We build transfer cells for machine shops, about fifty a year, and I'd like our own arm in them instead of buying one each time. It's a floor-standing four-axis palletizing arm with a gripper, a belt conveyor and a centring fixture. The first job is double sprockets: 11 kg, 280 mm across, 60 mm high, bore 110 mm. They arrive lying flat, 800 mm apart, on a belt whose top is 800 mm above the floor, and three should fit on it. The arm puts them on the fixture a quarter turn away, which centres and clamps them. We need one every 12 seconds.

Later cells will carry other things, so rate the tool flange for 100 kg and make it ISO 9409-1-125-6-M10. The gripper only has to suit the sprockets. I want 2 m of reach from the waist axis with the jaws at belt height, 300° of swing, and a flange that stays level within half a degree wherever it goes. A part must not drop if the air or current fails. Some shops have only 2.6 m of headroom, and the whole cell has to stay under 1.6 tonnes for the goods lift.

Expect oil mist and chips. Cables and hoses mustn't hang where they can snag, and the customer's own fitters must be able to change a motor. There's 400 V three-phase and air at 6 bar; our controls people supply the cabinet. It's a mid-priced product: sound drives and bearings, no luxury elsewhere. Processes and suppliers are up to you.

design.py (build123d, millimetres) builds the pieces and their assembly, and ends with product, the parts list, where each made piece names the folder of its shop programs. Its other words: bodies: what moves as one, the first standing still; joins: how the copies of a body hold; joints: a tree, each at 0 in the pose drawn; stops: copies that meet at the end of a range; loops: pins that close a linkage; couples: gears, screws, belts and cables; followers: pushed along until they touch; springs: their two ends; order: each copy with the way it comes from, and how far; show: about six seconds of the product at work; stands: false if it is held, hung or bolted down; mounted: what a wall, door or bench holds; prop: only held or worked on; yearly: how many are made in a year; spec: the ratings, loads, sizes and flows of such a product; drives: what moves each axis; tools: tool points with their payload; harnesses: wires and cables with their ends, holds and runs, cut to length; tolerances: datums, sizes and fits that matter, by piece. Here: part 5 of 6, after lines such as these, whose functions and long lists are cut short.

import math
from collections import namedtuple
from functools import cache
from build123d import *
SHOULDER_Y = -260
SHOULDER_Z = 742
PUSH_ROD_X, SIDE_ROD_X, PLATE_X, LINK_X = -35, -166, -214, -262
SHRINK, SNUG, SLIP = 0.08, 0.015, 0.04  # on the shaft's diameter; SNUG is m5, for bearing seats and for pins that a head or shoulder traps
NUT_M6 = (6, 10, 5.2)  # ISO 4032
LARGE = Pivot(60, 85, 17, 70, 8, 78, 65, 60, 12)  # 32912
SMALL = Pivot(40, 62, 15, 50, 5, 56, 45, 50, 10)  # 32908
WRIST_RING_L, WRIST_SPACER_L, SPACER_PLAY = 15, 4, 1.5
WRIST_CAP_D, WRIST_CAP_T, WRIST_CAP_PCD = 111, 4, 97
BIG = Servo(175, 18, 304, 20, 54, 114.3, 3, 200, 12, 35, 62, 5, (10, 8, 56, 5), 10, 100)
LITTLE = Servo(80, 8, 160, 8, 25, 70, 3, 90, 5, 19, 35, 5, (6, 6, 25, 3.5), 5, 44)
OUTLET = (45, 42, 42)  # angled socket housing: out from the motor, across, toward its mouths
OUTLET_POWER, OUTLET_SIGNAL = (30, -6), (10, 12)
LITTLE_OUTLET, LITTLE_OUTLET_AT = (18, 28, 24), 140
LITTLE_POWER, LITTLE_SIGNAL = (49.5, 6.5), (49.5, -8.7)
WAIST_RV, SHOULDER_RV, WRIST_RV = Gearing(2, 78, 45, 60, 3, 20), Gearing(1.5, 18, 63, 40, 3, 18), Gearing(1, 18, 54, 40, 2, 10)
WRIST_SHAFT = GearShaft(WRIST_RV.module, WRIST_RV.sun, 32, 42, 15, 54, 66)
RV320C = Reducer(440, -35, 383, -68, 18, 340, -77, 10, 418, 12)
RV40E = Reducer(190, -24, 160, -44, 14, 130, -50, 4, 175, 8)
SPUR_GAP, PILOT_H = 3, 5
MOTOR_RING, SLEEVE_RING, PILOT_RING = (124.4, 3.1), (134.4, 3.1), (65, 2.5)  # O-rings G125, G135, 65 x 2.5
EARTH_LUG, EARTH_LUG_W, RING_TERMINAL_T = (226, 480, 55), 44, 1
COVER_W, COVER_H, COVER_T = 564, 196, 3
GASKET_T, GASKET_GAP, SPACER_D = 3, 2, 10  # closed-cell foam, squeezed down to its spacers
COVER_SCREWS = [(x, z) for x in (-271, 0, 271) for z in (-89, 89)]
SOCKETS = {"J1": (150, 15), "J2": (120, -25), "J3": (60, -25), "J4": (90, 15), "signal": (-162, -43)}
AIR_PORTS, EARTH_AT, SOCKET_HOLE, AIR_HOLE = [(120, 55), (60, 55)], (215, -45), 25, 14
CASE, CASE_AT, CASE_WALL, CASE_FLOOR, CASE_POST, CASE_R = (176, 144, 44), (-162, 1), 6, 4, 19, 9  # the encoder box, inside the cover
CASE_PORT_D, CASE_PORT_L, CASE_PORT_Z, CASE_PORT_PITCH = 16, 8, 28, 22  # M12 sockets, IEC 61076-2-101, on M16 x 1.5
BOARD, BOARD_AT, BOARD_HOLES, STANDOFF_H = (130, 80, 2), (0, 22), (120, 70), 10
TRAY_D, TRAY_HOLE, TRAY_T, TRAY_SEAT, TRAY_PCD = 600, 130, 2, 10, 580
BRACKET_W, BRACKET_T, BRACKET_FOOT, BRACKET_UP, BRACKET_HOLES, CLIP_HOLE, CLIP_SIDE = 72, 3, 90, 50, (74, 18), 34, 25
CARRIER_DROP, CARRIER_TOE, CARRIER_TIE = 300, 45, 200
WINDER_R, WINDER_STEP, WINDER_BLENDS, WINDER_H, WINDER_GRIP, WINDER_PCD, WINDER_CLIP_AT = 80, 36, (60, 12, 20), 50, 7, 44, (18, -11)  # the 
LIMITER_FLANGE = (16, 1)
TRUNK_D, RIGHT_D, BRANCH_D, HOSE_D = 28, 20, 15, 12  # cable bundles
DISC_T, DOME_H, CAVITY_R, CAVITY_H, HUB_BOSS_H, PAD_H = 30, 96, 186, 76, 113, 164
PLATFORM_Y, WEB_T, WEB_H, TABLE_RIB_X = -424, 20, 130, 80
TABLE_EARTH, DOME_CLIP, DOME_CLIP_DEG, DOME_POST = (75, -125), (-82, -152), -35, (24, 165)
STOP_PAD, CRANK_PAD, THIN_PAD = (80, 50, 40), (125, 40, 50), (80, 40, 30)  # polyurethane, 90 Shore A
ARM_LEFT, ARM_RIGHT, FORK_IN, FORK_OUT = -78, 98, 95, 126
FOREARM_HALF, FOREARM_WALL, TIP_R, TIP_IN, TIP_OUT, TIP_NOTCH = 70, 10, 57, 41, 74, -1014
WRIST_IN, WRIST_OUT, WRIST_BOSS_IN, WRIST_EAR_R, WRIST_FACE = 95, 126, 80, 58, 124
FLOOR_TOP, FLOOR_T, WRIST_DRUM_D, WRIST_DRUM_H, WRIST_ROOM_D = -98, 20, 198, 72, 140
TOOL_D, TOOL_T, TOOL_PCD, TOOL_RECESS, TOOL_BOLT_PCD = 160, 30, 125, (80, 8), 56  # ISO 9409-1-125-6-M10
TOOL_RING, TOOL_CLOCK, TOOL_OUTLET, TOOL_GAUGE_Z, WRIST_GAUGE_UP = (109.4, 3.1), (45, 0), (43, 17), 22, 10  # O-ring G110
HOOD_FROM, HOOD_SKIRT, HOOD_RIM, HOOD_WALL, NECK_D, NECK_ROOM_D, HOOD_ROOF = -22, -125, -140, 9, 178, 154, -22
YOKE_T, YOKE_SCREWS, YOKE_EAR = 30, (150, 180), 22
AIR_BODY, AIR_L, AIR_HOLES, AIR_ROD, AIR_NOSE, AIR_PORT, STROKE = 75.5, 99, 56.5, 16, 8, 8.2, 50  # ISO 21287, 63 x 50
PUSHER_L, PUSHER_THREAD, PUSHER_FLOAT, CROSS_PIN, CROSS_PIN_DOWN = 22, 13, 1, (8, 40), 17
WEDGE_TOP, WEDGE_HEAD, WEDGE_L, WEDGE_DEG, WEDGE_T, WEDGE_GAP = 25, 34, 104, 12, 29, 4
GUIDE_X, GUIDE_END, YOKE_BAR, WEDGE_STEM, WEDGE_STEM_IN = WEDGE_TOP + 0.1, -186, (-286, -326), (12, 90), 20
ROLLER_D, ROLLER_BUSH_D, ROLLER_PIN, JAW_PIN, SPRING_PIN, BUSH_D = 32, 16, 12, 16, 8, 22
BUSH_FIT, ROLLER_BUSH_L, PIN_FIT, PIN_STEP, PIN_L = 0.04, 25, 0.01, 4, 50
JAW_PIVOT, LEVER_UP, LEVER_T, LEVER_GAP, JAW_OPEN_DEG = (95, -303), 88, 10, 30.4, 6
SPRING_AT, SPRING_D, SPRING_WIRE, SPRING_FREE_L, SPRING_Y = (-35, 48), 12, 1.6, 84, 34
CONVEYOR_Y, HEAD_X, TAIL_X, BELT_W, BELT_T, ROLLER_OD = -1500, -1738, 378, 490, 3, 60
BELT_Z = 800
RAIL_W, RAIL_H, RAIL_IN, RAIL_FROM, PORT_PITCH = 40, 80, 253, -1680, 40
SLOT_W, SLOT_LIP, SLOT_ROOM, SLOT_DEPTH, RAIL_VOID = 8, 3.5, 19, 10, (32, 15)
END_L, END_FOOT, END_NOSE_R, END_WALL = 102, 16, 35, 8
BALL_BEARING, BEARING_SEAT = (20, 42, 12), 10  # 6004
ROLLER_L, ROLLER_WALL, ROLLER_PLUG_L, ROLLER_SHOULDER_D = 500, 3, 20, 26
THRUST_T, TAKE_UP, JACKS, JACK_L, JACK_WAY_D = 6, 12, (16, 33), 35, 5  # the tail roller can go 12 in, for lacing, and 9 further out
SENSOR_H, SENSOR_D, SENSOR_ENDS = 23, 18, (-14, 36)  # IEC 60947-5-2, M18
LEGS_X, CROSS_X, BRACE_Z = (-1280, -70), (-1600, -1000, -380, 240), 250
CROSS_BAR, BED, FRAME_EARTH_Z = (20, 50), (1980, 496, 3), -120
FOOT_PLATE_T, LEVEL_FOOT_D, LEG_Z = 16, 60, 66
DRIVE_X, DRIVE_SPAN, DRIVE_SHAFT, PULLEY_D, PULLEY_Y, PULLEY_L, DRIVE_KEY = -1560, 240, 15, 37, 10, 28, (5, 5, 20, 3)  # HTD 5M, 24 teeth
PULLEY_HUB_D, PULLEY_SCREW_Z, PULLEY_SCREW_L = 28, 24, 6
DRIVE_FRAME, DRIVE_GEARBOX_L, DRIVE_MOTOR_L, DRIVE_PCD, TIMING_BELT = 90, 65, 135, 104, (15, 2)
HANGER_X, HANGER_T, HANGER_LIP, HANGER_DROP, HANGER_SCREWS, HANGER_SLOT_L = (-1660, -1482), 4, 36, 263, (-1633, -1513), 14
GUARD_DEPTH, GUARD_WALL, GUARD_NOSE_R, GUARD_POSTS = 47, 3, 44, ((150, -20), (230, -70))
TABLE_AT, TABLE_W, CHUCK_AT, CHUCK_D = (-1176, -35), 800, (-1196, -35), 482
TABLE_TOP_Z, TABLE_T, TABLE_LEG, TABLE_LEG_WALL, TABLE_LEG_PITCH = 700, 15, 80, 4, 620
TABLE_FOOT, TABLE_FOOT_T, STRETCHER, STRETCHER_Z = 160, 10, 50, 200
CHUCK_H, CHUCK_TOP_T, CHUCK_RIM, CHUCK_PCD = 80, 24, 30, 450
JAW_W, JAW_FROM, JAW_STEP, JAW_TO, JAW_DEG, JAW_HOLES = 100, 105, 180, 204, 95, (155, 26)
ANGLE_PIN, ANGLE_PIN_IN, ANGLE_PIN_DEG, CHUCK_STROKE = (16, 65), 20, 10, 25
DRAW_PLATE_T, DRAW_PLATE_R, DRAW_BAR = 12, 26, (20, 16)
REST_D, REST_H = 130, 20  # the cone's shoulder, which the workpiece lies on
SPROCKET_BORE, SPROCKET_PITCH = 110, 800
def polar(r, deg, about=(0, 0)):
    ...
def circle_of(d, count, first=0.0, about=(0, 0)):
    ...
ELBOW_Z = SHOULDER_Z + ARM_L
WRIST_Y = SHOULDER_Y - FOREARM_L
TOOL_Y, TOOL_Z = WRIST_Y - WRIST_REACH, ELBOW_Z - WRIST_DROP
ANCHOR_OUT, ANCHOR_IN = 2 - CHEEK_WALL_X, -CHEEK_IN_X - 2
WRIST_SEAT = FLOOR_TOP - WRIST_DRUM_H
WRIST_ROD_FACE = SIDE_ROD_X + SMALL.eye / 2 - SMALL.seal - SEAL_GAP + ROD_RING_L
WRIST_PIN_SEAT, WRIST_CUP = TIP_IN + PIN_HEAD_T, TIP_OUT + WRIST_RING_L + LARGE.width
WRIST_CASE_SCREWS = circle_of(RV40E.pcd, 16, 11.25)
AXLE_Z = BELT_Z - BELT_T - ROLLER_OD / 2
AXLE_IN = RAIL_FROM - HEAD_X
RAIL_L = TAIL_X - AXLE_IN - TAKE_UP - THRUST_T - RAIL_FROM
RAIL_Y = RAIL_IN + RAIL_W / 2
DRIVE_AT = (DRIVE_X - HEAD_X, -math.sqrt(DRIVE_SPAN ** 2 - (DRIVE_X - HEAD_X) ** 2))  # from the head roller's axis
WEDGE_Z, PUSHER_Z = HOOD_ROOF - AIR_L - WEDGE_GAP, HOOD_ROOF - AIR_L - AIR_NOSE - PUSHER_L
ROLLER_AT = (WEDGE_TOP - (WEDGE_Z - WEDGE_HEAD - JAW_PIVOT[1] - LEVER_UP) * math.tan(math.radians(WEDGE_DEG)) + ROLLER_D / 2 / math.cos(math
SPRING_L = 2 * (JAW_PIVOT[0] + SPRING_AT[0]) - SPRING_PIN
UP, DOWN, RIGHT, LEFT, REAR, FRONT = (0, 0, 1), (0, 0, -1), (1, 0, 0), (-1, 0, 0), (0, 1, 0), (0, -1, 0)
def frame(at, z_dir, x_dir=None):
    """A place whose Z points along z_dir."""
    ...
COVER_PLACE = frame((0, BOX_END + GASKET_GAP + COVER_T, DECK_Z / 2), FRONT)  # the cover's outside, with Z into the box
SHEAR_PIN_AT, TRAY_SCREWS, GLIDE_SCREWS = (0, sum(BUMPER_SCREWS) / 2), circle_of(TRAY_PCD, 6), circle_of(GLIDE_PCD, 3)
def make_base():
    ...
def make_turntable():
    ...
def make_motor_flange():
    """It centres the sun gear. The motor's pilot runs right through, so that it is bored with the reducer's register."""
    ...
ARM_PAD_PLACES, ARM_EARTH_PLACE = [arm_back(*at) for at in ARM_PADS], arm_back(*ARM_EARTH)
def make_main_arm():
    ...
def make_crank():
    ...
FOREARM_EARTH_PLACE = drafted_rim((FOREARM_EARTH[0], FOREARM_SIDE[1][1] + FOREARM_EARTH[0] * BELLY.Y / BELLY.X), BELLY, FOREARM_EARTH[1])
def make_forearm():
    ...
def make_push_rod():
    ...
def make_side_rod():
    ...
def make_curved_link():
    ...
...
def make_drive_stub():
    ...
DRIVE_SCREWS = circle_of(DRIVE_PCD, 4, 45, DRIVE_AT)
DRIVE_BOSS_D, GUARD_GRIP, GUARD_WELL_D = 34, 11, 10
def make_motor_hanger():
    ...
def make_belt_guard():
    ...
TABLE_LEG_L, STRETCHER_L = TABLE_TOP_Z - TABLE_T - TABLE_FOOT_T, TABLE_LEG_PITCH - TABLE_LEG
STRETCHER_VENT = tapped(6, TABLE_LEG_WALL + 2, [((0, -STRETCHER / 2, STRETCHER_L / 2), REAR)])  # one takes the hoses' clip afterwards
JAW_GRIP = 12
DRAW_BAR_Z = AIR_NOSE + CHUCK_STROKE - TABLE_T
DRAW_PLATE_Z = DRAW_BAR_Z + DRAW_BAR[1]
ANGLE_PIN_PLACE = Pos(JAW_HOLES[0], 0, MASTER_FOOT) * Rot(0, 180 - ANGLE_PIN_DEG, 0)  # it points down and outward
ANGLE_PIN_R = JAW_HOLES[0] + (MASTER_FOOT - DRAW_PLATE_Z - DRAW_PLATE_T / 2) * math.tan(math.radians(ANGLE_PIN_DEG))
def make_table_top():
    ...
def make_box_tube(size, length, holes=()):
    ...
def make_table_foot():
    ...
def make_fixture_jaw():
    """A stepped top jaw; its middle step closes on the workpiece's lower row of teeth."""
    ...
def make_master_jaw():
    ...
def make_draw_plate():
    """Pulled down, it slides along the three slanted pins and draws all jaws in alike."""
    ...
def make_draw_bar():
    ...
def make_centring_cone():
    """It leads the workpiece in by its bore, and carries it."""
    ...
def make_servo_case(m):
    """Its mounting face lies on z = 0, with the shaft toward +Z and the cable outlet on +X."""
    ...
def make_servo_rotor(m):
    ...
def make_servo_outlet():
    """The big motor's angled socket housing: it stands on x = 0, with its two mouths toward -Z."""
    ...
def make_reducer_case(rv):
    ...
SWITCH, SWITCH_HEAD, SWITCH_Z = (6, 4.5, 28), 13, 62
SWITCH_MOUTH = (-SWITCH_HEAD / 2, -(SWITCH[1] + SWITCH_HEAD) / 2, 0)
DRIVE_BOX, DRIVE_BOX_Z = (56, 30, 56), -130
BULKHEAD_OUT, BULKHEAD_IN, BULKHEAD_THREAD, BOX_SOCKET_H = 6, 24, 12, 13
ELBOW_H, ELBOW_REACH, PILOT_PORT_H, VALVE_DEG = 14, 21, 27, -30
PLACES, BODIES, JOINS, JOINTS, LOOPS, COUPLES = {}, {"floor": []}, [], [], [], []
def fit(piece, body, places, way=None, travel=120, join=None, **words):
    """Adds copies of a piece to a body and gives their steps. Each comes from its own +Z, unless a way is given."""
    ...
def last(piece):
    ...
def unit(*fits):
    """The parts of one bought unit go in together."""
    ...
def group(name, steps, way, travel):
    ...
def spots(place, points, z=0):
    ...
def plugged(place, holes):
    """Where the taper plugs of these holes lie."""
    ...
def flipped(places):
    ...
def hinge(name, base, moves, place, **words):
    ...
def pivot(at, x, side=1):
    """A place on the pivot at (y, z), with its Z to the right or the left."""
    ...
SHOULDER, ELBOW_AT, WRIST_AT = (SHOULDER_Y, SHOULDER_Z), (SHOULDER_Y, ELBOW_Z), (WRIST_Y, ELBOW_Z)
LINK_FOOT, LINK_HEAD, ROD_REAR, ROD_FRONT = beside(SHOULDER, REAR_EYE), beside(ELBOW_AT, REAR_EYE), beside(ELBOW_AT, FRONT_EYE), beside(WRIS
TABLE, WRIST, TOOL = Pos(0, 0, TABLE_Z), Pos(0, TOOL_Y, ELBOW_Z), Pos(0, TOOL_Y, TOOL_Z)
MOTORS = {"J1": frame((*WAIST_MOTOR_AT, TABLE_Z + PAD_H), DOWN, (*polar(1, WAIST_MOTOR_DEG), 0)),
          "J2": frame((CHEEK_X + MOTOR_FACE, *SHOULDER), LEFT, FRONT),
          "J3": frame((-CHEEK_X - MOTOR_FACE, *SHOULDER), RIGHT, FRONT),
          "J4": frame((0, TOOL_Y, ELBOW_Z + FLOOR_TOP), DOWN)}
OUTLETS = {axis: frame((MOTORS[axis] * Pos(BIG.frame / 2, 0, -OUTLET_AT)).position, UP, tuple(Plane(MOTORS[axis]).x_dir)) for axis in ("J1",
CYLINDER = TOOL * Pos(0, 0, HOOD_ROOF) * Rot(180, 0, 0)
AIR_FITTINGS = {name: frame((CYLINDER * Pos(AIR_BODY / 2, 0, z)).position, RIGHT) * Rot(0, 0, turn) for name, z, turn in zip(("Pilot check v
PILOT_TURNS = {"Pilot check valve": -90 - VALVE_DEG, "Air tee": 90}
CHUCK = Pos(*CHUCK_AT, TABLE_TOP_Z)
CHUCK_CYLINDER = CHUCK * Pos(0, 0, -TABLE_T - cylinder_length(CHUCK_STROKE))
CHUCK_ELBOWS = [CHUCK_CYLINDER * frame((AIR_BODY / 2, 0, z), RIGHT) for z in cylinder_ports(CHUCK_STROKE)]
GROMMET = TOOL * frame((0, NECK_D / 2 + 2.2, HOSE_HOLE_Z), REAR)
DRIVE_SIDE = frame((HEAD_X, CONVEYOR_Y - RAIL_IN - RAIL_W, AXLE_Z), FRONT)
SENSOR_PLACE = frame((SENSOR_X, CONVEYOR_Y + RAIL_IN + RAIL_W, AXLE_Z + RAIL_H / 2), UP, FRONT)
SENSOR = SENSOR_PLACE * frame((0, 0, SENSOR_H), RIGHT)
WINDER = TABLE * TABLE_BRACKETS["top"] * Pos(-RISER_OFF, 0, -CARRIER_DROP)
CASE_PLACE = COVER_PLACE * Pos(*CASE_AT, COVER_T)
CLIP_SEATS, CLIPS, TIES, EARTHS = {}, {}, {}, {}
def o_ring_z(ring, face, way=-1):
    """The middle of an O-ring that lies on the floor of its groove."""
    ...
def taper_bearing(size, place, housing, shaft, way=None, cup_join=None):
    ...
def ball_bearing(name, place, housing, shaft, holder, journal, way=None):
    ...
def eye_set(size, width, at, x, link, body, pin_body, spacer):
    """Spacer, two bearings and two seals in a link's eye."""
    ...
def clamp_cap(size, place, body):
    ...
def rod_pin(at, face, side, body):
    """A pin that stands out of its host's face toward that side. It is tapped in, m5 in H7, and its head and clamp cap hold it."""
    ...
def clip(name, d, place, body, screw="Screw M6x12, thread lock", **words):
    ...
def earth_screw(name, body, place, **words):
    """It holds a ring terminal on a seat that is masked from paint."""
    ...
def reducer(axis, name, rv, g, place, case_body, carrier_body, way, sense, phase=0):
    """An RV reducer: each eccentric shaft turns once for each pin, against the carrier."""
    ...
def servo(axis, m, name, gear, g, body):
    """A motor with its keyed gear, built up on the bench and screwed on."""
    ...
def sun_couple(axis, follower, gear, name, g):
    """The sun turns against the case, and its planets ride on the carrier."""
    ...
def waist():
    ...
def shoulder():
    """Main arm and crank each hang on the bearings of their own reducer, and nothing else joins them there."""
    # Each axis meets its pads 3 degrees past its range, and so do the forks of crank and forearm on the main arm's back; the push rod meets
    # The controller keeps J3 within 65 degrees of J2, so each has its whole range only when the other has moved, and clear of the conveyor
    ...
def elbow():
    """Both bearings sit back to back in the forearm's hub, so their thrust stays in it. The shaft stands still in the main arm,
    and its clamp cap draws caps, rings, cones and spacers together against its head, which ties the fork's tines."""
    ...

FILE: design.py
def wrist():
    hinge("wrist pivot", "forearm", "wrist", pivot(WRIST_AT, 0))
    hinge("J4", "wrist", "tool", WRIST * Pos(0, 0, WRIST_SEAT), range=[-180, 180])
    seat_place = WRIST * Pos(0, 0, WRIST_SEAT)
    bench = [*fit("Wrist housing", "wrist", pivot(WRIST_AT, 0)),
             *fit("Grease plug", "wrist", plugged(pivot(WRIST_AT, 0), WRIST_PLUG_HOLES), travel=40),
             *group("wrist reducer", [*reducer("J4", "Wrist", RV40E, WRIST_RV, seat_place, "wrist", "tool", DOWN, -1), *fit("O-ring 155", "wrist", seat_place * Pos(0, 0, RV40E.above / 2))], DOWN, 120),
             *fit("Screw M8x40", "wrist", flipped(spots(seat_place, WRIST_CASE_SCREWS, RV40E.flange_t))),
             *group("tool flange", [*fit("Tool flange", "tool", TOOL), *fit("Grease plug", "tool", plugged(TOOL, TOOL_OUTLET_HOLE), travel=30),
                                    *fit("Diamond pin", "tool", TOOL * Pos(*TOOL_CLOCK, TOOL_T), travel=30, join=("Tool flange-1", "press")),
                                    *fit("O-ring G110", "tool", TOOL * Pos(0, 0, o_ring_z(TOOL_RING, TOOL_T)))], DOWN, 120),
             *fit("Screw M10x30", "tool", flipped(spots(TOOL, TOOL_BOLTS, TOOL_BOLT_SEAT))),  # set in anaerobic sealant
             *fit("O-ring 65", "wrist", WRIST * Pos(0, 0, FLOOR_TOP - PILOT_H + PILOT_RING[1] / 2)),
             *servo("J4", LITTLE, "Wrist", "Wrist gear shaft", WRIST_SHAFT, "wrist")]
    for name, d, at in zip(("wrist", "hose"), (BRANCH_D, HOSE_D), WRIST_CLIP_POINTS):
        CLIP_SEATS[name] = (d, WRIST * Pos(*at, FLOOR_TOP + 1) * Rot(0, 0, 180), "wrist")
    sun_couple("J4", "J4 rotor", "Wrist gear shaft", "Wrist", WRIST_RV)
    steps = group("wrist", bench, FRONT, 200)
    for side in (1, -1):
        out, face = (side, 0, 0), pivot(WRIST_AT, side * WRIST_FACE, side)
        steps += [*fit("Wrist pin", "forearm", pivot(WRIST_AT, side * WRIST_PIN_SEAT, -side), path=[[-side * (WRIST_PIN_L + 12), 0, 0], [0, 0, -200]]),
                  *fit("Wrist seal ring", "forearm", pivot(WRIST_AT, side * TIP_OUT, side)),
                  *fit("Lip seal 70", "wrist", pivot(WRIST_AT, side * WRIST_BOSS_IN, -side), out, join=("Wrist housing-1", "press")),
                  *taper_bearing(LARGE, pivot(WRIST_AT, side * WRIST_CUP, -side), "wrist", "forearm", out),
                  *fit("Wrist cone spacer", "forearm", pivot(WRIST_AT, side * WRIST_CUP, side)),
                  *clamp_cap(LARGE, pivot(WRIST_AT, side * (WRIST_CUP + WRIST_SPACER_L), side), "forearm"),
                  *fit("Preload shim", "wrist", pivot(WRIST_AT, side * WRIST_CUP, side)),
                  *fit("Wrist cap", "wrist", face), *fit("Sunk screw M5x12", "wrist", spots(face, circle_of(WRIST_CAP_PCD, 6), WRIST_CAP_T), travel=30)]
    return steps


def levelling(plate):
    """The side rod hangs on the elbow plate before that goes on its shaft."""
    hinge("link foot", "turntable", "curved link", pivot(LINK_FOOT, LINK_X))
    hinge("rod rear", "elbow plate", "side rod", pivot(ROD_REAR, SIDE_ROD_X))
    half = cone_span(SMALL, SMALL.eye) / 2
    rod = [*fit("Side rod", "side rod", pivot(ROD_FRONT, SIDE_ROD_X)),
           *[step for at, pin in ((ROD_REAR, "elbow plate"), (ROD_FRONT, "wrist")) for step in eye_set(SMALL, SMALL.eye, at, SIDE_ROD_X, "Side rod-1", "side rod", pin, "Rod cone spacer")]]
    link = [*fit("Curved link", "curved link", pivot(LINK_FOOT, LINK_X) * Rot(0, 0, 90)),
            *[step for at, pin in ((LINK_FOOT, "turntable"), (LINK_HEAD, "elbow plate")) for step in eye_set(SMALL, SMALL.eye, at, LINK_X, "Curved link-1", "curved link", pin, "Rod cone spacer")]]
    return [*rod_pin(ROD_FRONT, WRIST_ROD_FACE, -1, "wrist"),
            *group("elbow plate", [*plate, *group("side rod", rod, RIGHT, 100), *clamp_cap(SMALL, pivot(ROD_REAR, SIDE_ROD_X + half), "elbow plate")], LEFT, 160),
            *clamp_cap(LARGE, pivot(ELBOW_AT, PLATE_CONES[1], -1), "main arm"),
            *clamp_cap(SMALL, pivot(ROD_FRONT, SIDE_ROD_X - half, -1), "wrist"),
            *fit("Anchor shaft", "turntable", pivot(LINK_FOOT, ANCHOR_OUT, -1)),
            *clamp_cap(SMALL, pivot(LINK_FOOT, ANCHOR_IN), "turntable"),
            *group("curved link", link, LEFT, 100),
            *clamp_cap(SMALL, pivot(LINK_FOOT, LINK_X - half, -1), "turntable"), *clamp_cap(SMALL, pivot(LINK_HEAD, LINK_X - half, -1), "elbow plate")]


def jaw(side, body):
    place = TOOL * frame((side * JAW_PIVOT[0], 0, JAW_PIVOT[1]), (0, -side, 0), (side, 0, 0))
    roller, wheel, outer, back = place * Pos(*ROLLER_AT), f"{body} roller", LEVER_GAP / 2 + LEVER_T, (0, side, 0)
    hinge(body, "tool", body, place, range=[-JAW_OPEN_DEG - 3, 0])
    hinge(wheel, body, wheel, roller)
    first = fit("Jaw lever", body, place * Pos(0, 0, -outer))
    pins = {"Jaw pin": place, "Roller pin": roller}  # only tapped into the levers, which trap their shoulders
    first += [step for name, at in pins.items() for step in fit(name, body, at, join=(last("Jaw lever"), "press"))]
    first += fit("Spring pin", body, place * Pos(*SPRING_AT, -SPRING_Y) * Rot(180, 0, 0), join=(last("Jaw lever"), "press"))
    steps = [*group(f"{body} lever", first, back, 160),
             *group(wheel, [*fit("Wedge roller", wheel, roller), *fit("Bush 12", wheel, roller, join=(last("Wedge roller"), "press"))], (0, -side, 0), 160),
             *fit("Jaw clamp plate", body, place * CLAMP_PLACE * Rot(-90, 0, 0), (0, -side, 0)),
             *fit("Jaw lever", body, place * Pos(0, 0, LEVER_GAP / 2)),
             *fit("Spring pin", body, place * Pos(*SPRING_AT, SPRING_Y), join=(last("Jaw lever"), "press")),
             *fit("Screw M8x65", body, spots(place, CLAMP_POINTS, outer)), *fit("Lock nut M8", body, flipped(spots(place, CLAMP_POINTS, -outer)))]
    JOINS.extend([last(name), last("Jaw lever"), "press"] for name in pins)
    return steps


SPRING_ENDS = [[(s * SPRING_L / 2, TOOL_Y + y, TOOL_Z + JAW_PIVOT[1] + SPRING_AT[1]) for s in (-1, 1)] for y in (SPRING_Y, -SPRING_Y)]


def gripper():
    """It is built and tried on the bench, and goes on as a whole."""
    JOINTS.append({"name": "grip", "type": "slide", "on": "tool", "moves": "wedge", "at": list((CYLINDER * Pos(0, 0, AIR_L)).position), "axis": list(DOWN), "range": [0, STROKE]})
    upright = TOOL * Rot(90, 0, 0)
    cylinder = [*unit(fit("Air cylinder", "tool", CYLINDER), fit("Air cylinder rod", "wedge", CYLINDER)),
                *[step for name, place in AIR_FITTINGS.items() for step in fit(name, "tool", place, travel=40)],
                *fit("Cylinder switch", "tool", CYLINDER * Pos(0, (SWITCH[1] - AIR_BODY) / 2, SWITCH_Z), REAR, 30, ("Air cylinder-1", "clamp")),
                *fit("Wedge push rod", "wedge", TOOL * Pos(0, 0, PUSHER_Z), DOWN),
                *group("wedge", [*fit("Wedge", "wedge", upright * Pos(0, WEDGE_Z)), *fit("Wedge stem", "wedge", flipped([TOOL * Pos(0, 0, WEDGE_Z - WEDGE_L + WEDGE_STEM_IN)]), join=("Wedge-1", "press"))], DOWN, 60),
                *fit("Dowel 8x40", "wedge", TOOL * frame((CROSS_PIN[1] / 2, 0, WEDGE_Z - CROSS_PIN_DOWN), LEFT), travel=60, join=("Wedge-1", "press"))]
    hood = [*fit("Gripper base", "tool", TOOL), *group("cylinder", cylinder, DOWN, 250), *fit("Screw M8x25", "tool", spots(TOOL, AIR_SCREWS, AIR_SCREW_SEAT)),
            *fit("Gripper diamond pin", "tool", TOOL * Pos(*TOOL_DOWEL) * Rot(0, 0, 90), join=("Gripper base-1", "press")), *fit("Grommet", "tool", GROMMET, join=("Gripper base-1", "press"))]
    yoke = [*fit("Yoke", "tool", upright), *fit("Bush 16", "tool", spots(upright, [JAW_PIVOT, (-JAW_PIVOT[0], JAW_PIVOT[1])]), join=("Yoke-1", "press")),
            *fit("Bush 12", "tool", TOOL * Pos(0, 0, YOKE_BAR[0] - ROLLER_BUSH_L / 2), DOWN, 60, ("Yoke-1", "press"))]
    bench = [*hood, *group("yoke", yoke, DOWN, 200), *fit("Screw M10x40", "tool", flipped(spots(TOOL, YOKE_POINTS, HOOD_RIM - YOKE_EAR)), travel=220),
             *jaw(1, "right jaw"), *jaw(-1, "left jaw"),
             *[step for ends, way in zip(SPRING_ENDS, (REAR, FRONT)) for step in fit("Return spring", "left jaw", frame(ends[0], RIGHT, UP), way)]]
    return [*group("gripper", bench, DOWN, 100), *fit("Screw M10x40", "tool", flipped(spots(TOOL, HOOD_SCREWS, HOOD_ROOF)), travel=180)]

def conveyor_roller(x, body, stubs):
    middle = frame((x, CONVEYOR_Y, AXLE_Z), FRONT)
    hinge(body, "floor", body, middle)
    steps, ends = fit("Roller tube", body, middle), [middle * Rot(turn, 0, 0) * Pos(0, 0, ROLLER_L / 2) for turn in (0, 180)]
    names = []
    for stub, end in zip(stubs, ends):
        steps += fit(stub, body, end, join=(last("Roller tube"), "weld"))  # MAG, all round
        names.append(last(stub))
    for name, end in zip(names, ends):
        holder = f"End bracket-{len(PLACES.get('Bearing 6004 outer ring', [])) + 1}"
        steps += ball_bearing("Bearing 6004", end * Pos(0, 0, JOURNAL_TO - BALL_BEARING[2]), "floor", body, holder, name)
    inward = 1 if x == HEAD_X else -1
    brackets = [frame((x, CONVEYOR_Y + side * RAIL_IN, AXLE_Z), (0, side, 0), (inward, 0, 0)) for side in (-1, 1)]
    steps += fit("End bracket", "floor", brackets)
    if x == TAIL_X:
        steps += fit("Jack screw", "floor", [place * frame((AXLE_IN + TAKE_UP - JACK_L, 0, z), LEFT) for place in brackets for z in JACKS], LEFT, 50)
    return [*group(body, steps, (-inward, 0, 0), 150), *fit("Screw M8x65" if x == TAIL_X else "Screw M8x40", "floor", [place * frame((AXLE_IN - END_FOOT, y, z), LEFT) for place in brackets for y, z in END_SCREWS], travel=150)]


def conveyor():
    sides = [(side, CONVEYOR_Y + side * RAIL_Y) for side in (1, -1)]
    cross = lambda x, z: frame((x, CONVEYOR_Y, z), FRONT)
    cross_screws = lambda xs, z: fit("Screw M8x25", "floor", [frame((x, y - side * RAIL_VOID[0] / 2, z), (0, side, 0)) for x in xs for side, y in sides])
    steps = []
    for k, x in enumerate(LEGS_X, 1):
        legs = [frame((x, y, LEG_Z), UP, (0, side, 0)) for side, y in sides]
        stand = [*fit("Cross bar", "floor", cross(x, BRACE_Z)), *[step for leg, (side, _) in zip(legs, sides) for step in fit("Conveyor leg", "floor", leg, (0, side, 0))], *cross_screws([x], BRACE_Z),
                 *fit("Foot plate", "floor", flipped(legs)), *fit("Screw M8x25", "floor", [p for leg in flipped(legs) for p in spots(leg, PORTS, FOOT_PLATE_GRIP)]),
                 *fit("Nut M12", "floor", [leg * Pos(0, 0, FOOT_PLATE_T) for leg in flipped(legs)]), *unit(*[fit(f"Levelling {part}", "floor", [Pos(x, y) for _, y in sides], DOWN) for part in ("foot", "stud")])]
        steps += group(f"stand {k}", stand, UP, 100)
    motor = DRIVE_SIDE * Pos(*DRIVE_AT)
    hinge("conveyor", "floor", "conveyor motor shaft", motor)
    COUPLES.extend([{"follows": "head roller", "drive": "conveyor", "between": ["Pulley-1", "Pulley-2"], "belt": "Timing belt-1"},
                    {"follows": "tail roller", "drive": "head roller", "between": ["Roller tube-2", "Roller tube-1"], "belt": "Conveyor belt-1"}])
    rail_top, wheels = AXLE_Z + RAIL_H / 2, (("head roller", DRIVE_SIDE), ("conveyor motor shaft", motor))
    set_screw = frame((0, (DRIVE_SHAFT - SLIP) / 2 + PULLEY_SCREW_L, PULLEY_Y + PULLEY_SCREW_Z), REAR)
    return [*steps, *earth_screw("conveyor", "floor", cross(LEGS_X[0], BRACE_Z) * frame(FRAME_EARTH, REAR)),
            *fit("Conveyor rail", "floor", [frame((RAIL_FROM, y, AXLE_Z), RIGHT, (0, side, 0)) for side, y in sides], UP),
            *fit("Screw M8x90", "floor", [Pos(RAIL_FROM + z, y, rail_top - SLOT_DEPTH) for z in LEG_SCREW_Z for _, y in sides]),
            *fit("Cross bar", "floor", [cross(x, AXLE_Z) for x in CROSS_X], UP), *cross_screws(CROSS_X, AXLE_Z),
            *fit("Slider bed", "floor", Pos(BED_X, CONVEYOR_Y, BELT_Z - BELT_T - BED[2])),
            *fit("Sunk screw M4x12", "floor", [Pos(x, CONVEYOR_Y + y, BELT_Z - BELT_T) for x in CROSS_X for y in BED_SCREW_Y]),
            *[step for x in HANGER_SCREWS[::-1] for step in fit("Slot nut", "floor", Pos(x, sides[1][1], rail_top - SLOT_LIP), LEFT, 220)],
            *[step for place in spots(SENSOR_PLACE, SENSOR_POINTS[::-1], -SLOT_LIP) for step in fit("Slot nut", "floor", Pos(place.position), RIGHT, 340)],
            *fit("Sensor bracket", "floor", SENSOR_PLACE), *fit("Screw M6x12, thread lock", "floor", spots(SENSOR_PLACE, SENSOR_POINTS, BRACKET_T)),
            *group("sensor", [*fit("Arrival sensor", "floor", SENSOR), *fit("Sensor nut", "floor", flipped([SENSOR]), travel=30)], REAR, 60),
            *fit("Sensor nut", "floor", SENSOR * Pos(0, 0, BRACKET_T), travel=50),
            *fit("Thrust plate", "floor", [frame((RAIL_FROM + RAIL_L, y, AXLE_Z), RIGHT) for _, y in sides]),
            *conveyor_roller(HEAD_X, "head roller", ("Drive stub", "Roller stub")), *conveyor_roller(TAIL_X, "tail roller", ("Roller stub", "Roller stub")),
            *fit("Conveyor belt", "floor", cross(HEAD_X, AXLE_Z), in_place="wound"),  # laced with 15 of slack, then jacked to 0.2% of stretch
            *group("conveyor drive", [*fit("Motor hanger", "floor", DRIVE_SIDE), *unit(fit("Gear motor", "floor", motor, REAR), fit("Gear motor shaft", "conveyor motor shaft", motor, REAR)),
                                      *fit("Screw M6x16, thread lock", "floor", spots(DRIVE_SIDE, DRIVE_SCREWS, HANGER_T))], FRONT, 260),
            *fit("Screw M6x12, thread lock", "floor", [Pos(x, sides[1][1], rail_top + HANGER_T) for x in HANGER_SCREWS]),
            *[step for body, place in wheels for step in (*fit("Key 5x20", body, place * PULLEY_KEY, RIGHT, 20), *fit("Pulley", body, place * Pos(0, 0, PULLEY_Y)),
                                                          *fit("Set screw M4x6, thread lock", body, place * set_screw, travel=20))],
            *fit("Timing belt", "floor", DRIVE_SIDE * Pos(0, 0, PULLEY_Y + TIMING_BELT[0] / 2 + 2.5) * Rot(0, 0, math.degrees(math.atan2(DRIVE_AT[1], DRIVE_AT[0]))), in_place="wound"),
            # The timing belt is endless: it slips over the pulleys, and the hanger slides along its slot to tighten it
            *fit("Belt guard", "floor", DRIVE_SIDE), *fit("Screw M4x16", "floor", spots(DRIVE_SIDE, GUARD_POSTS, HANGER_T + GUARD_GRIP))]


def fixture():
    table = Pos(*TABLE_AT)
    stand = fit("Table top", "floor", table * Pos(0, 0, TABLE_TOP_Z - TABLE_T))  # MAG fillet welds throughout
    turns = [table * Rot(0, 0, 90 * k) for k in range(4)]
    stand += fit("Table leg", "floor", [turn * Pos(TABLE_LEG_PITCH / 2, TABLE_LEG_PITCH / 2, TABLE_FOOT_T) for turn in turns], DOWN, join=("Table top-1", "weld"))
    for k, turn in enumerate(turns):
        stand += fit("Table stretcher", "floor", turn * frame((-STRETCHER_L / 2, TABLE_LEG_PITCH / 2, STRETCHER_Z), RIGHT), DOWN, 300, (f"Table leg-{k + 1}", "weld"))
        JOINS.append([last("Table stretcher"), f"Table leg-{(k + 1) % 4 + 1}", "weld"])
    for k, turn in enumerate(turns):
        stand += fit("Table foot", "floor", turn * Pos(TABLE_LEG_PITCH / 2, TABLE_LEG_PITCH / 2), DOWN, join=(f"Table leg-{k + 1}", "weld"))
    JOINTS.append({"name": "chuck", "type": "slide", "on": "floor", "moves": "draw plate", "at": list(CHUCK.position), "axis": list(DOWN), "range": [0, CHUCK_STROKE]})
    body = [*fit("Chuck", "floor", CHUCK), *fit("Centring cone", "floor", CHUCK * Pos(0, 0, CHUCK_H)), *clamp_cap(SMALL, CHUCK * frame((0, 0, CHUCK_H - CHUCK_TOP_T), DOWN), "floor")]
    jaws = {f"chuck jaw {k}": CHUCK * place for k, place in enumerate(JAW_PLACES, 1)}
    for name, place in jaws.items():
        face, pin = place * Pos(0, 0, CHUCK_H), place * Pos(ANGLE_PIN_R, 0, DRAW_PLATE_Z + DRAW_PLATE_T / 2)
        JOINTS.append({"name": name, "type": "slide", "on": "floor", "moves": name, "at": list((face * Pos(JAW_HOLES[0], 0)).position), "axis": list(-Plane(place).x_dir)})
        LOOPS.append({"between": ["draw plate", name], "type": "slot", "at": list(pin.position), "axis": list(Plane(place).y_dir), "along": list(Plane(place * ANGLE_PIN_PLACE).z_dir)})
        body += [*fit("Master jaw", name, place, DOWN), *fit("Fixture jaw", name, face), *fit("Screw M10x30", name, spots(face, JAW_POINTS, JAW_GRIP))]
    body += [*fit("Draw plate", "draw plate", CHUCK * Pos(0, 0, DRAW_PLATE_Z), DOWN),
             *[step for k, (name, place) in enumerate(jaws.items(), 1) for step in fit("Dowel 16x65", name, place * ANGLE_PIN_PLACE * Pos(0, 0, -ANGLE_PIN_IN), join=(f"Master jaw-{k}", "press"))],
             *fit("Draw bar", "draw plate", CHUCK * Pos(0, 0, DRAW_BAR_Z), DOWN)]  # with thread lock at both ends
    return [*group("table", stand, UP, 100), *group("chuck", body, UP, 120),
            *unit(fit("Chuck cylinder", "floor", CHUCK_CYLINDER, DOWN), fit("Chuck cylinder rod", "draw plate", CHUCK_CYLINDER * Pos(0, 0, CHUCK_STROKE), DOWN)),
            *fit("Screw M6x90", "floor", flipped(spots(CHUCK_CYLINDER, AIR_SCREWS))), *fit("Air elbow", "floor", CHUCK_ELBOWS, travel=40),
            *fit("Screw M12x35", "floor", flipped(spots(CHUCK, CHUCK_SCREWS, -TABLE_T))),
            *clip("stretcher", HOSE_D, table * frame((0, TABLE_LEG_PITCH / 2, STRETCHER_Z - STRETCHER / 2), DOWN), "floor")]


def dressing():
    """The arm's harness has been drawn in with its plugs on. Its clips are sprung round it and screwed shut, and its ring terminals are screwed down in the open."""
    under_beam = [[0, 0, 70], [0, PLATFORM_Y, 0]]
    ways = {"arm": {"path": [[32, 0, 0], *under_beam]}}
    TIES["riser"] = ("Cable carrier-1", WINDER * Pos(0, 0, CARRIER_DROP - CARRIER_TIE) * Rot(90, 0, 0))
    return [*[step for name, spot in CLIP_SEATS.items() for step in clip(name, *spot, **ways.get(name, {}))],
            *fit("Winding drum", "turntable", WINDER, DOWN), *fit("Compression limiter", "turntable", spots(WINDER, WINDER_SCREWS, -WINDER_GRIP), DOWN),
            *fit("Screw M6x16, thread lock", "turntable", flipped(spots(WINDER, WINDER_SCREWS, -WINDER_GRIP - LIMITER_FLANGE[1]))),
            *clip("drum", TRUNK_D, WINDER * WINDER_CLIP, "turntable", "Screw M6x16, thread lock"),
            *clip("dome", BRANCH_D, TABLE * Pos(*DOME_CLIP, DOME_POST[1]) * Rot(0, 0, DOME_CLIP_DEG), "turntable", path=[[0, 0, 32], [0, 150, 0], [0, 0, 100]]),  # it keeps the left branch under the crank's heel
            *earth_screw("turntable", "turntable", TABLE * Pos(*TABLE_EARTH, DOME_H), path=under_beam),
            *earth_screw("main arm", "main arm", pivot(SHOULDER, 0) * ARM_EARTH_PLACE),
            *earth_screw("forearm", "forearm", pivot(ELBOW_AT, 0) * FOREARM_EARTH_PLACE)]


def encoder_box():
    rim, sockets = CASE_PLACE * Pos(0, 0, CASE[2]), {name: CASE_PLACE * place for name, place in CASE_PORTS.items()}
    box = [*fit("Encoder box", "floor", CASE_PLACE), *fit("Standoff", "floor", spots(CASE_PLACE, STANDOFF_POINTS), REAR, 30, ("Encoder box-1", "press")),
           *fit("Encoder socket", "floor", [sockets[axis] * Rot(0, 0, 30) for axis in MOTORS], travel=30), *fit("Switch socket", "floor", sockets["switch"] * Rot(0, 0, 30), travel=30)]
    return [*group("encoder box", box, FRONT, 60), *fit("Sunk screw M4x12", "floor", flipped(spots(CASE_PLACE, CASE_SCREW_POINTS, -COVER_T))),  # with sealant round the signal socket's hole
            *fit("Signal socket", "floor", spots(COVER_PLACE, [SOCKETS["signal"]]), REAR), *fit("Socket nut", "floor", spots(CASE_PLACE, [CASE_INLET], CASE_FLOOR)),
            *fit("Encoder board", "floor", CASE_PLACE * Pos(*BOARD_AT, STANDOFF_H)), *fit("Screw M3x8", "floor", spots(CASE_PLACE, STANDOFF_POINTS, STANDOFF_H + BOARD[2])),
            *fit("Encoder box gasket", "floor", rim), *fit("Gasket spacer", "floor", spots(rim, CASE_SCREW_POINTS)),
            *fit("Encoder box lid", "floor", rim * Pos(0, 0, GASKET_GAP)), *fit("Screw M6x16, thread lock", "floor", spots(rim, CASE_SCREW_POINTS, GASKET_GAP + COVER_T))]


def base_cover():
    inside, power = COVER_PLACE * Pos(0, 0, COVER_T), [SOCKETS[axis] for axis in MOTORS]
    panel = [*fit("Base cover", "floor", COVER_PLACE), *encoder_box(),
             *fit("Power socket", "floor", spots(COVER_PLACE, power), REAR), *fit("Socket nut", "floor", spots(inside, power)),
             *fit("Air union", "floor", spots(COVER_PLACE, AIR_PORTS), REAR), *fit("Union nut", "floor", spots(inside, AIR_PORTS)),
             *fit("Earth stud", "floor", flipped(spots(COVER_PLACE, [EARTH_AT]))), *[step for z in (0, NUT_M6[2] + RING_TERMINAL_T) for step in fit("Nut M6", "floor", spots(inside, [EARTH_AT], z))]]
    return [*earth_screw("base", "floor", frame(EARTH_LUG, REAR)),
            *fit("Cover gasket", "floor", inside, REAR), *fit("Gasket spacer", "floor", spots(inside, COVER_SCREWS), REAR),
            *group("connector panel", panel, REAR, 120), *fit("Screw M6x16, thread lock", "floor", flipped(spots(COVER_PLACE, COVER_SCREWS)))]


def tray():
    """It goes in last, and lifts the cable spiral into the base."""
    underside = TRAY_SEAT - TRAY_T
    plates = [*fit("Cable tray", "floor", Pos(0, 0, underside)), *fit("Glide plate", "floor", Pos(0, 0, TRAY_SEAT)),
              *fit("Screw M6x12, thread lock", "floor", flipped(spots(Pos(), GLIDE_SCREWS, underside)), travel=25)]
    return [*group("tray", plates, DOWN, 120), *fit("Screw M6x12, thread lock", "floor", flipped(spots(Pos(), TRAY_SCREWS, underside)), travel=25)]


def robot():
    """It is built on a stand that leaves the base open from below."""
    steps = [*waist(), *shoulder()]
    elbow_steps, plate_steps = elbow()
    return group("robot", [*steps, *elbow_steps, *wrist(), *levelling(plate_steps), *gripper(), *dressing(), *base_cover(), *tray()], UP, 100)


def workpieces():
    return [*fit("Sprocket", "floor", [Pos(-k * SPROCKET_PITCH, CONVEYOR_Y, BELT_Z) for k in range(3)], travel=100, join=("Conveyor belt-1", "rests")),
            *fit("Sprocket", "floor", CHUCK * Pos(0, 0, CHUCK_H + REST_H), join=("Centring cone-1", "rests"))]


ORDER = [*robot(), *conveyor(), *fixture(), *workpieces()]


# ======== Wiring
# The controller stands in a cabinet of its own, and its cables end at the rear cover.
# 400 V, 3 phases: one servo amplifier for each axis, each behind its breaker; 12 A to each main motor and 1.5 A to the wrist motor, through an M23 socket each.
# 24 V: the amplifiers' brake outputs, 1 A each and fused at 2 A, in the motor cables. The cabinet's stop button and the fence's gate cut the amplifiers, and the brakes drop.
# A release button for each brake, in the cabinet, feeds the same cores from the 24 V supply while the amplifiers are off.
# 24 V, 0.2 A, fused at 1 A: through the signal socket to the encoder board, which fuses it again, feeds the jaw switch, and makes the encoders' 5 V, 0.6 A.
# The wrist's encoder has the longest way, 6.7 m of 0.34 mm2, and loses 0.11 V on it.
# 3.6 V: the cell on the encoder board keeps the encoders' turn counters alive, through a diode and 100 ohms.
# Earth: a core to each motor, whose bare flange earths the turntable or the wrist; the sockets' shells to the cover; a lead from the cover's stud to the base.
# Screens: each is clamped all round in the metal shells of its two plugs; those of the encoder cables reach earth through the encoder box and the cover.
# A lead in the harness goes on from the turntable to the main arm and the forearm. The site's bonding conductor goes under the stud's head,
# and another to the conveyor's frame, whose screwed joints are bare metal.
# Air, 6 bar: two hoses from a detented 5/2 valve in the cabinet to the gripper's cylinder, and two from another to the chuck's.
# A pilot check valve in the gripper's closing port keeps the grip if current, air or a hose fails; only pressure in the opening line lifts it.
# 400 V, 0.4 A: the conveyor's gear motor, from a frequency inverter in the cabinet, which the stop button also cuts.
# 24 V, 0.03 A, fused at 0.5 A: the arrival sensor. It starts the inverter's stop ramp, which ends with the workpiece within 3 mm of the pick, whatever the load.

ENCODER_NETS = {axis: ("+5V", "GND", "VBAT", f"{axis}_A", f"{axis}_B", "GND") for axis in MOTORS}
SWITCH_NETS = ("+24V", "GND", "JAW")
SENSOR_PINS, SENSOR_COLOURS = (1, 3, 4), ("brown", "blue", "black")  # IEC 60947-5-2
M23_PINS = (1, 2, 6, 3, 4, 5)  # U, V, W, earth, brake + and -: the third place of an M23 insert, 5 + PE, is its leading earth contact
M12_PINS = (1, 2, 3, 6, 4, 5)  # IEC 61076-2-111, M-coded, 5 + PE: the sixth contact is earth
SIGNAL_NETS = ("+24V_IN", "GND", "JAW", "GND", *[net for nets in ENCODER_NETS.values() for net in nets[3:5]])
ENCODER_PAIRS = ((1, 2), (3, 6), (4, 5))
LEADS = {"J1": 150, "J2": 125, "J3": 100, "J4": 70, "switch": 170}
# The tails let the cover come 120 away with everything plugged in, so that the cell is changed with the encoders powered.
TAILS = {"J1 socket": 410, "J2 socket": 390, "J3 socket": 345, "J4 socket": 385, "J1 plug": 410, "J2 plug": 410, "J3 plug": 410, "J4 plug": 410, "switch plug": 410, "union 1": 440, "union 2": 405}
COLOURS = ("red", "black", "orange", "yellow", "green", "white", "blue", "brown", "grey", "violet", "pink", "white")
SPIRAL_L = 2450
SPIRAL = [[*polar(r, 150 + 60 * k), z] for k, (r, z) in enumerate(zip((275, 240, 215, 202, 196, 192, 188, 182, 176, 164, 144, 114), (70, 45, *10 * [37])))]


def end(copy, by, place, **words):
    """A plug or lead that comes out along the place's Z."""
    return {"on": copy, "by": by, "at": list(place.position), "out": list(Plane(place).z_dir), **words}


def ring_end(name, out):
    copy, place = EARTHS[name]
    return end(copy, "ring M6", frame(place.position, out), row=list(Plane(place).z_dir), after=copy)


def cable(kind, d, start, stop, nets, amps, colours=COLOURS, pins=range(1, 7), start_pins=range(1, 7)):
    return {"kind": kind, "d": d, "from": start, "to": stop, "cores": [[net, str(first), str(second), colour, a] for net, first, second, colour, a in zip(nets, start_pins, pins, colours, amps)]}


def twisted_pairs(nets, pairs, amps):
    """Leads from a socket to the board, pin to pin; the first pair is the supply."""
    return [cable("2x0.25 twisted pair", 2.6, "socket", "board", [nets[k - 1] for k in pair], 2 * [amps if 1 in pair else 0.02], [COLOURS[k - 1] for k in pair], pair, pair) for pair in pairs]


def box_socket(name):
    return "Switch socket-1" if name == "switch" else f"Encoder socket-{name[1]}"


def socket_leads(name, ref):
    lines = {"wires": [[net, f"socket.{pin}", f"board.{k}", f"AWG24 {colour}", 0.02] for k, (net, pin, colour) in enumerate(zip(SWITCH_NETS, SENSOR_PINS, SENSOR_COLOURS), 1)]}
    return {"name": f"{name} socket leads", "after": "Screw M3x8-4",
            "ends": {"socket": end(box_socket(name), "lead", CASE_PLACE * CASE_PORTS[name] * frame((0, 0, -CASE_PORT_L), DOWN)), "board": {"board": "Encoder board-1", "ref": ref, "keyed": f"sleeve marked {name}"}},
            "runs": [["socket", LEADS[name], "board"]],
            **({"cables": twisted_pairs(ENCODER_NETS[name], ENCODER_PAIRS, 0.15)} if name in MOTORS else lines)}


def hose(start, stop):
    return {"kind": "PU hose 6x4", "d": 6, "from": start, "to": stop}


def hose_end(copy, place, height=ELBOW_H):
    return end(copy, "fitting", place * frame((ELBOW_REACH, 0, height), RIGHT))


def hold(name):
    copy, place = (CLIPS | TIES)[name]
    return {"by" if name in CLIPS else "tie": copy, "at": list(place.position), "along": list(Plane(place).y_dir)}


def arm_harness():
    plug = lambda name, by: end(box_socket(name), by, CASE_PLACE * CASE_PORTS[name] * Pos(0, 0, BOX_SOCKET_H), keyed=f"sleeve marked {name}")
    ends = {"switch plug": plug("switch", "M12 4"),
            "jaw switch": end("Cylinder switch-1", "M8 3", PLACES["Cylinder switch"][0] * frame(SWITCH_MOUTH, LEFT))}
    cables = [cable("3x0.14 robot cable", 3.5, "switch plug", "jaw switch", SWITCH_NETS, (0.02, 0.02, 0.01), SENSOR_COLOURS, SENSOR_PINS, SENSOR_PINS)]
    for k, axis in enumerate(MOTORS, 1):
        ends[f"{axis} socket"] = end(f"Power socket-{k}", "M23 6", COVER_PLACE * Pos(*SOCKETS[axis], BULKHEAD_IN), keyed=f"insert coded {k}")
        ends[f"{axis} plug"] = plug(axis, "M12 8")
        if axis in OUTLETS:
            for name, by, at in (("motor", "M23 6", OUTLET_POWER), ("encoder", "M12 8", OUTLET_SIGNAL)):
                ends[f"{axis} {name}"] = end(f"Main motor sockets-{k}", by, OUTLETS[axis] * Pos(*at, -OUTLET[2] / 2) * Rot(180, 0, 0), keyed=f"sleeve marked {axis}")
        else:
            for name, by, at in (("motor", "M12 power", LITTLE_POWER), ("encoder", "M8 8", LITTLE_SIGNAL)):
                ends[f"{axis} {name}"] = end("Wrist motor-1", by, MOTORS[axis] * Pos(*at, LITTLE_OUTLET[2] / 2 - LITTLE_OUTLET_AT))
        size, d, amps = ("4x2.5+2x0.5", 10, 12) if axis in OUTLETS else ("4x0.5+2x0.25", 6.5, 1.5)
        power = cable(f"{size} screened torsion robot cable 600 V", d, f"{axis} socket", f"{axis} motor", [*(f"{axis}_{net}" for net in ("U", "V", "W")), "PE", f"{axis}_BRAKE+", f"{axis}_BRAKE-"],
                      (amps, amps, amps, 0, 1, 1), ("black", "brown", "grey", "green-yellow", "red", "blue"), M23_PINS if axis in OUTLETS else M12_PINS, M23_PINS)
        signal = cable("2x0.34+4x0.14 screened torsion robot cable, twisted pairs", 5.1, f"{axis} plug", f"{axis} encoder", ENCODER_NETS[axis], (0.15, 0.15, 0.001, 0.02, 0.02, 0.001))
        signal["cores"].append(["SCREEN", "shell", "shell", "bare", 0])
        cables += [power, signal]
    for k, (port, (name, fitting)) in enumerate(zip(AIR_PORTS, AIR_FITTINGS.items()), 1):
        ends[f"union {k}"] = end(f"Air union-{k}", "fitting", COVER_PLACE * Pos(*port, BULKHEAD_IN))
        ends[f"port {k}"] = hose_end(f"{name}-1", fitting)
        cables.append(hose(f"union {k}", f"port {k}"))
    ends |= {f"{name} earth": ring_end(name, out) for name, out in (("turntable", REAR), ("main arm", LEFT), ("forearm", FRONT))}
    wires = [["PE", f"{a} earth.1", f"{b} earth.1", "1.5 mm2 green-yellow flex"] for a, b in (("turntable", "main arm"), ("main arm", "forearm"))]
    holds = {name: hold(name) for name in (*CLIPS, *TIES) if name != "stretcher"}
    holds["grommet"] = {"by": "Grommet-1", "at": list((GROMMET * Pos(0, 0, -6)).position), "along": list(FRONT)}
    sleeved = lambda *via: {"via": list(via), "cover": "braid"}
    runs = [
        *[[name, length, [0, 335, 90], "base"] for name, length in TAILS.items()],
        # J1 only bends the trunk: it lies in a flat spiral on the glide plate, which the drum winds up and lets out like a clock spring.
        sleeved("base", SPIRAL_L, *SPIRAL, "drum"),
        sleeved("drum", 490, [-40, -88, 88], [35, -90, 94], [90, -15, 96], [45, 22, 108], "riser", 237, "top"),
        sleeved("top", 470, [10, -60, 495], [70, -200, 470], "right"),
        sleeved("top", 228, [-32, -50, 475], "dome", 203, "left"),
        ["right", 430, [315, -170, 430], [290, -10, 450], "J1 motor"], ["right", 435, [295, -170, 440], [270, 0, 470], "J1 encoder"],
        ["right", 435, "J2 motor"], ["right", 455, "J2 encoder"], ["left", 440, "J3 motor"], ["left", 435, "J3 encoder"],
        sleeved("top", 235, [15, -60, 465], "arm"),
        sleeved("arm", 570, [12, SHOULDER_Y, SHOULDER_Z], "main arm 1"),
        sleeved("main arm 1", 213, "main arm 2"),
        sleeved("main arm 2", 990, [-35, SHOULDER_Y, ELBOW_Z - 400], [45, SHOULDER_Y + 15, ELBOW_Z - 210], [10, SHOULDER_Y + 68, ELBOW_Z - 20], [-15, SHOULDER_Y, ELBOW_Z + 68], "forearm 1"),
        sleeved("forearm 1", 558, "forearm 2"),
        sleeved("forearm 2", 400, [10, WRIST_Y + 10, ELBOW_Z - 40], "wrist"),
        ["turntable earth", 105, "arm"], ["main arm earth", 165, "main arm 2"], ["forearm earth", 180, "forearm 2"],
        ["wrist", 180, "J4 motor"], ["wrist", 170, "J4 encoder"], ["wrist", 115, "hose"],
        {"via": ["hose", 560, [-50, WRIST_Y + 30, TOOL_Z + 70], [-10, WRIST_Y, TOOL_Z - 70], "grommet"], "cover": "spiral"},
        ["grommet", 112, [35, TOOL_Y + 50, TOOL_Z - 65], "port 1"], ["grommet", 125, "port 2"], ["grommet", 110, "jaw switch"]]
    return {"name": "Arm", "after": last("Screw M10x40"), "ends": ends, "holds": holds, "runs": runs, "wires": wires, "cables": cables}


HARNESSES = [
    arm_harness(),
    {"name": "Signal link", "after": "Screw M3x8-4",
     "ends": {"socket": end("Signal socket-1", "lead", COVER_PLACE * Pos(*SOCKETS["signal"], BULKHEAD_THREAD)), "board": {"board": "Encoder board-1", "ref": "J1"}},
     "runs": [["socket", 60, "board"]],
     "cables": twisted_pairs(SIGNAL_NETS, [(k, k + 1) for k in range(1, len(SIGNAL_NETS), 2)], 0.2)},
    *[socket_leads(name, f"J{k}") for k, name in enumerate(LEADS, 2)],
    {"name": "Conveyor supply", "after": "Belt guard-1",
     "ends": {"motor": end("Gear motor-1", "lead", DRIVE_SIDE * Pos(*DRIVE_AT) * frame((0, -(DRIVE_FRAME + DRIVE_BOX[1]) / 2 - 5, DRIVE_BOX_Z), FRONT)),
              "cabinet": {"by": "open", "at": [HEAD_X - 40, CONVEYOR_Y + 180, 4], "out": list(RIGHT)}},
     "holds": {"brace": {"tie": "Cross bar-1", "at": [LEGS_X[0] - 14, CONVEYOR_Y - 60, BRACE_Z], "along": list(REAR)}},
     "runs": [["motor", 480, "brace", 700, "cabinet"]],
     "cables": [cable("4x0.75 screened cable 600 V", 7.5, "motor", "cabinet", ("L1", "L2", "L3", "PE"), (0.4, 0.4, 0.4, 0), ("brown", "black", "grey", "green-yellow"))]},
    {"name": "Arrival signal", "after": "Belt guard-1",
     "ends": {"sensor": end("Arrival sensor-1", "M12 4", SENSOR * Pos(0, 0, SENSOR_ENDS[0]) * Rot(180, 0, 0)),
              "cabinet": {"by": "open", "at": [LEGS_X[1] - 400, CONVEYOR_Y + 100, 3], "out": list(RIGHT)}},
     "holds": {"brace": {"tie": "Cross bar-2", "at": [LEGS_X[1] + 13, CONVEYOR_Y + 190, BRACE_Z], "along": list(FRONT)}},
     "runs": [["sensor", 680, [10, CONVEYOR_Y + 380, 700], [-40, CONVEYOR_Y + 290, 350], "brace", 600, "cabinet"]],
     "cables": [cable("3x0.25 cable", 4.5, "cabinet", "sensor", ("+24V", "GND", "ARRIVED"), (0.03, 0.03, 0.01), SENSOR_COLOURS, SENSOR_PINS, SENSOR_PINS)]},
    {"name": "Earth bond", "after": EARTHS["base"][0],  # both seats are masked from paint
     "ends": {"stud": end("Earth stud-1", "ring M6", frame((COVER_PLACE * Pos(*EARTH_AT, COVER_T + NUT_M6[2])).position, UP), row=list(FRONT)), "base": ring_end("base", LEFT)},
     "runs": [["stud", 300, "base"]],
     "wires": [["PE", "stud.1", "base.1", "6 mm2 green-yellow flex"]]},
    {"name": "Conveyor bond", "after": "Belt guard-1",
     "ends": {"frame": ring_end("conveyor", LEFT), "cabinet": {"by": "open", "at": [HEAD_X - 40, CONVEYOR_Y + 200, 3], "out": list(RIGHT)}},
     "runs": [["frame", 620, "cabinet"]],
     "wires": [["PE", "frame.1", "cabinet.1", "6 mm2 green-yellow flex"]]},
    {"name": "Pilot line", "after": "Air tee-1",
     "ends": {name: hose_end(f"{name}-1", place * Rot(0, 0, PILOT_TURNS[name]), PILOT_PORT_H) for name, place in AIR_FITTINGS.items()},
     "runs": [["Air tee", 41, "Pilot check valve"]],
     "cables": [hose("Air tee", "Pilot check valve")]},
    {"name": "Chuck air", "after": last("Screw M6x12, thread lock"),
     "ends": {**{f"port {k}": hose_end(f"Air elbow-{k}", place) for k, place in enumerate(CHUCK_ELBOWS, 1)},
              "cabinet": {"by": "open", "at": [TABLE_AT[0] - 15, TABLE_AT[1] + TABLE_W / 2 + 5, 6], "out": list(FRONT)}},
     "holds": {"stretcher": hold("stretcher")},
     "runs": [["port 1", 605, "stretcher"], ["port 2", 665, "stretcher"], ["stretcher", 215, "cabinet"]],
     "cables": [hose(f"port {k}", "cabinet") for k in (1, 2)]},
]


def copies(piece, shape):
    return [place * shape for place in PLACES[piece]]


if __name__ == "__main__":
    assembly = Compound(children=[
        *copies("Base", make_base()),  # Base
        *copies("Base cover", make_base_cover()),  # Base cover
        *copies("Cover gasket", make_cover_gasket()),  # Cover gasket
        *copies("Encoder board", make_encoder_board()),  # Encoder board
        *copies("Bumper", make_bumper()),  # Bumper
        *copies("Striker", make_striker()),  # Striker
        *copies("Cable sleeve", make_cable_sleeve()),  # Cable sleeve
        *copies("Cable bracket", make_cable_bracket()),  # Cable bracket
        *copies("Cable tray", make_cable_tray()),  # Cable tray
        *copies("Glide plate", make_glide_plate()),  # Glide plate
        *copies("Cable carrier", make_cable_carrier()),  # Cable carrier
        *copies("Winding drum", make_winding_drum()),  # Winding drum
        *copies("Encoder box", make_encoder_box()),  # Encoder box

        *copies("Encoder box gasket", make_encoder_box_gasket()),  # Encoder box gasket
        *copies("Encoder box lid", make_encoder_box_lid()),  # Encoder box lid
        *copies("Centre gear", make_centre_gear()),  # Centre gear
        *copies("Centre wheel", make_centre_wheel()),  # Centre wheel
        *copies("Waist pinion", make_waist_pinion()),  # Waist pinion
        *copies("Shoulder gear shaft", make_shoulder_gear_shaft()),  # Shoulder gear shaft
        *copies("Wrist gear shaft", make_wrist_gear_shaft()),  # Wrist gear shaft
        *copies("Turntable", make_turntable()),  # Turntable
        *copies("Motor flange", make_motor_flange()),  # Motor flange
        *copies("Main arm", make_main_arm()),  # Main arm
        *copies("Crank", make_crank()),  # Crank
        *copies("Push rod", make_push_rod()),  # Push rod
        *copies("Forearm", make_forearm()),  # Forearm
        *copies("Elbow plate", make_elbow_plate()),  # Elbow plate
        *copies("Curved link", make_curved_link()),  # Curved link
        *copies("Side rod", make_side_rod()),  # Side rod
        *copies("Wrist housing", make_wrist_housing()),  # Wrist housing
        *copies("Elbow shaft", make_elbow_shaft()),  # Elbow shaft
        *copies("Fork pin", make_fork_pin()),  # Fork pin
        *copies("Rod pin", make_rod_pin()),  # Rod pin
        *copies("Anchor shaft", make_anchor_shaft()),  # Anchor shaft
        *copies("Wrist pin", make_wrist_pin()),  # Wrist pin
        *copies("Elbow cap", make_elbow_cap()),  # Elbow cap
        *copies("Wrist cap", make_wrist_cap()),  # Wrist cap
        *copies("Clamp cap 60", make_clamp_cap(LARGE)),  # Clamp cap 60
        *copies("Clamp cap 40", make_clamp_cap(SMALL)),  # Clamp cap 40
        *copies("Rod seal ring", make_pivot_ring(*PIVOT_RINGS["Rod seal ring"])),  # Rod seal ring
        *copies("Elbow seal ring", make_pivot_ring(*PIVOT_RINGS["Elbow seal ring"])),  # Elbow seal ring
        *copies("Wrist seal ring", make_pivot_ring(*PIVOT_RINGS["Wrist seal ring"])),  # Wrist seal ring
        *copies("Elbow sleeve", make_pivot_ring(*PIVOT_RINGS["Elbow sleeve"])),  # Elbow sleeve
        *copies("Fork sleeve", make_pivot_ring(*PIVOT_RINGS["Fork sleeve"])),  # Fork sleeve
        *copies("Rod cone spacer", make_pivot_ring(*PIVOT_RINGS["Rod cone spacer"])),  # Rod cone spacer
        *copies("Push rod cone spacer", make_pivot_ring(*PIVOT_RINGS["Push rod cone spacer"])),  # Push rod cone spacer
        *copies("Plate cone spacer", make_pivot_ring(*PIVOT_RINGS["Plate cone spacer"])),  # Plate cone spacer
        *copies("Elbow cone spacer", make_pivot_ring(*PIVOT_RINGS["Elbow cone spacer"])),  # Elbow cone spacer
        *copies("Wrist cone spacer", make_pivot_ring(*PIVOT_RINGS["Wrist cone spacer"])),  # Wrist cone spacer
        *copies("Arm tie bar", make_tie_bar(ARM_RIGHT - ARM_LEFT)),  # Arm tie bar
        *copies("Forearm tie bar", make_tie_bar(2 * FOREARM_HALF)),  # Forearm tie bar
        *copies("Tool flange", make_tool_flange()),  # Tool flange
        *copies("Gripper base", make_gripper_base()),  # Gripper base
        *copies("Yoke", make_yoke()),  # Yoke
        *copies("Wedge push rod", make_wedge_push_rod()),  # Wedge push rod
        *copies("Wedge", make_wedge()),  # Wedge
        *copies("Wedge stem", make_wedge_stem()),  # Wedge stem
        *copies("Jaw lever", make_jaw_lever()),  # Jaw lever
        *copies("Jaw clamp plate", make_clamp_plate()),  # Jaw clamp plate
        *copies("Wedge roller", make_wedge_roller()),  # Wedge roller
        *copies("Return spring", make_return_spring()),  # Return spring
        *copies("Conveyor rail", make_rail()),  # Conveyor rail
        *copies("Conveyor leg", make_leg()),  # Conveyor leg
        *copies("Cross bar", make_cross_bar()),  # Cross bar
        *copies("Slider bed", make_slider_bed()),  # Slider bed
        *copies("Foot plate", make_foot_plate()),  # Foot plate
        *copies("End bracket", make_end_bracket()),  # End bracket
        *copies("Thrust plate", make_thrust_plate()),  # Thrust plate
        *copies("Roller tube", make_roller_tube()),  # Roller tube
        *copies("Roller stub", make_roller_stub()),  # Roller stub
        *copies("Drive stub", make_drive_stub()),  # Drive stub
        *copies("Motor hanger", make_motor_hanger()),  # Motor hanger
        *copies("Belt guard", make_belt_guard()),  # Belt guard
        *copies("Table top", make_table_top()),  # Table top
        *copies("Table leg", make_box_tube(TABLE_LEG, TABLE_LEG_L)),  # Table leg
        *copies("Table stretcher", make_box_tube(STRETCHER, STRETCHER_L, tuple(STRETCHER_VENT))),  # Table stretcher
        *copies("Table foot", make_table_foot()),  # Table foot
        *copies("Chuck", make_chuck()),  # Chuck
        *copies("Fixture jaw", make_fixture_jaw()),  # Fixture jaw
        *copies("Master jaw", make_master_jaw()),  # Master jaw
        *copies("Draw plate", make_draw_plate()),  # Draw plate
        *copies("Draw bar", make_draw_bar()),  # Draw bar
        *copies("Centring cone", make_centring_cone()),  # Centring cone
        *copies("Preload shim", make_preload_shim()),  # Preload shim
        *copies("Striker buffer", make_striker_buffer()),  # Striker buffer
        *copies("Stop pad", make_stop_pad(STOP_PAD)),  # Stop pad
        *copies("Thin stop pad", make_stop_pad(THIN_PAD)),  # Thin stop pad
        *copies("Crank stop pad", make_stop_pad(CRANK_PAD)),  # Crank stop pad
        *copies("Jaw pin", make_shouldered_pin(JAW_PIN)),  # Jaw pin
        *copies("Roller pin", make_shouldered_pin(ROLLER_PIN)),  # Roller pin
        *copies("Sensor bracket", make_sensor_bracket()),  # Sensor bracket
        *copies("Main motor", make_servo_case(BIG)),  # Main motor
        *copies("Main motor rotor", make_servo_rotor(BIG)),  # Main motor rotor
        *copies("Main motor sockets", make_servo_outlet()),  # Main motor sockets
        *copies("Wrist motor", make_servo_case(LITTLE)),  # Wrist motor
        *copies("Wrist motor rotor", make_servo_rotor(LITTLE)),  # Wrist motor rotor
        *copies("Waist reducer case", make_reducer_case(RV320C)),  # Waist reducer case
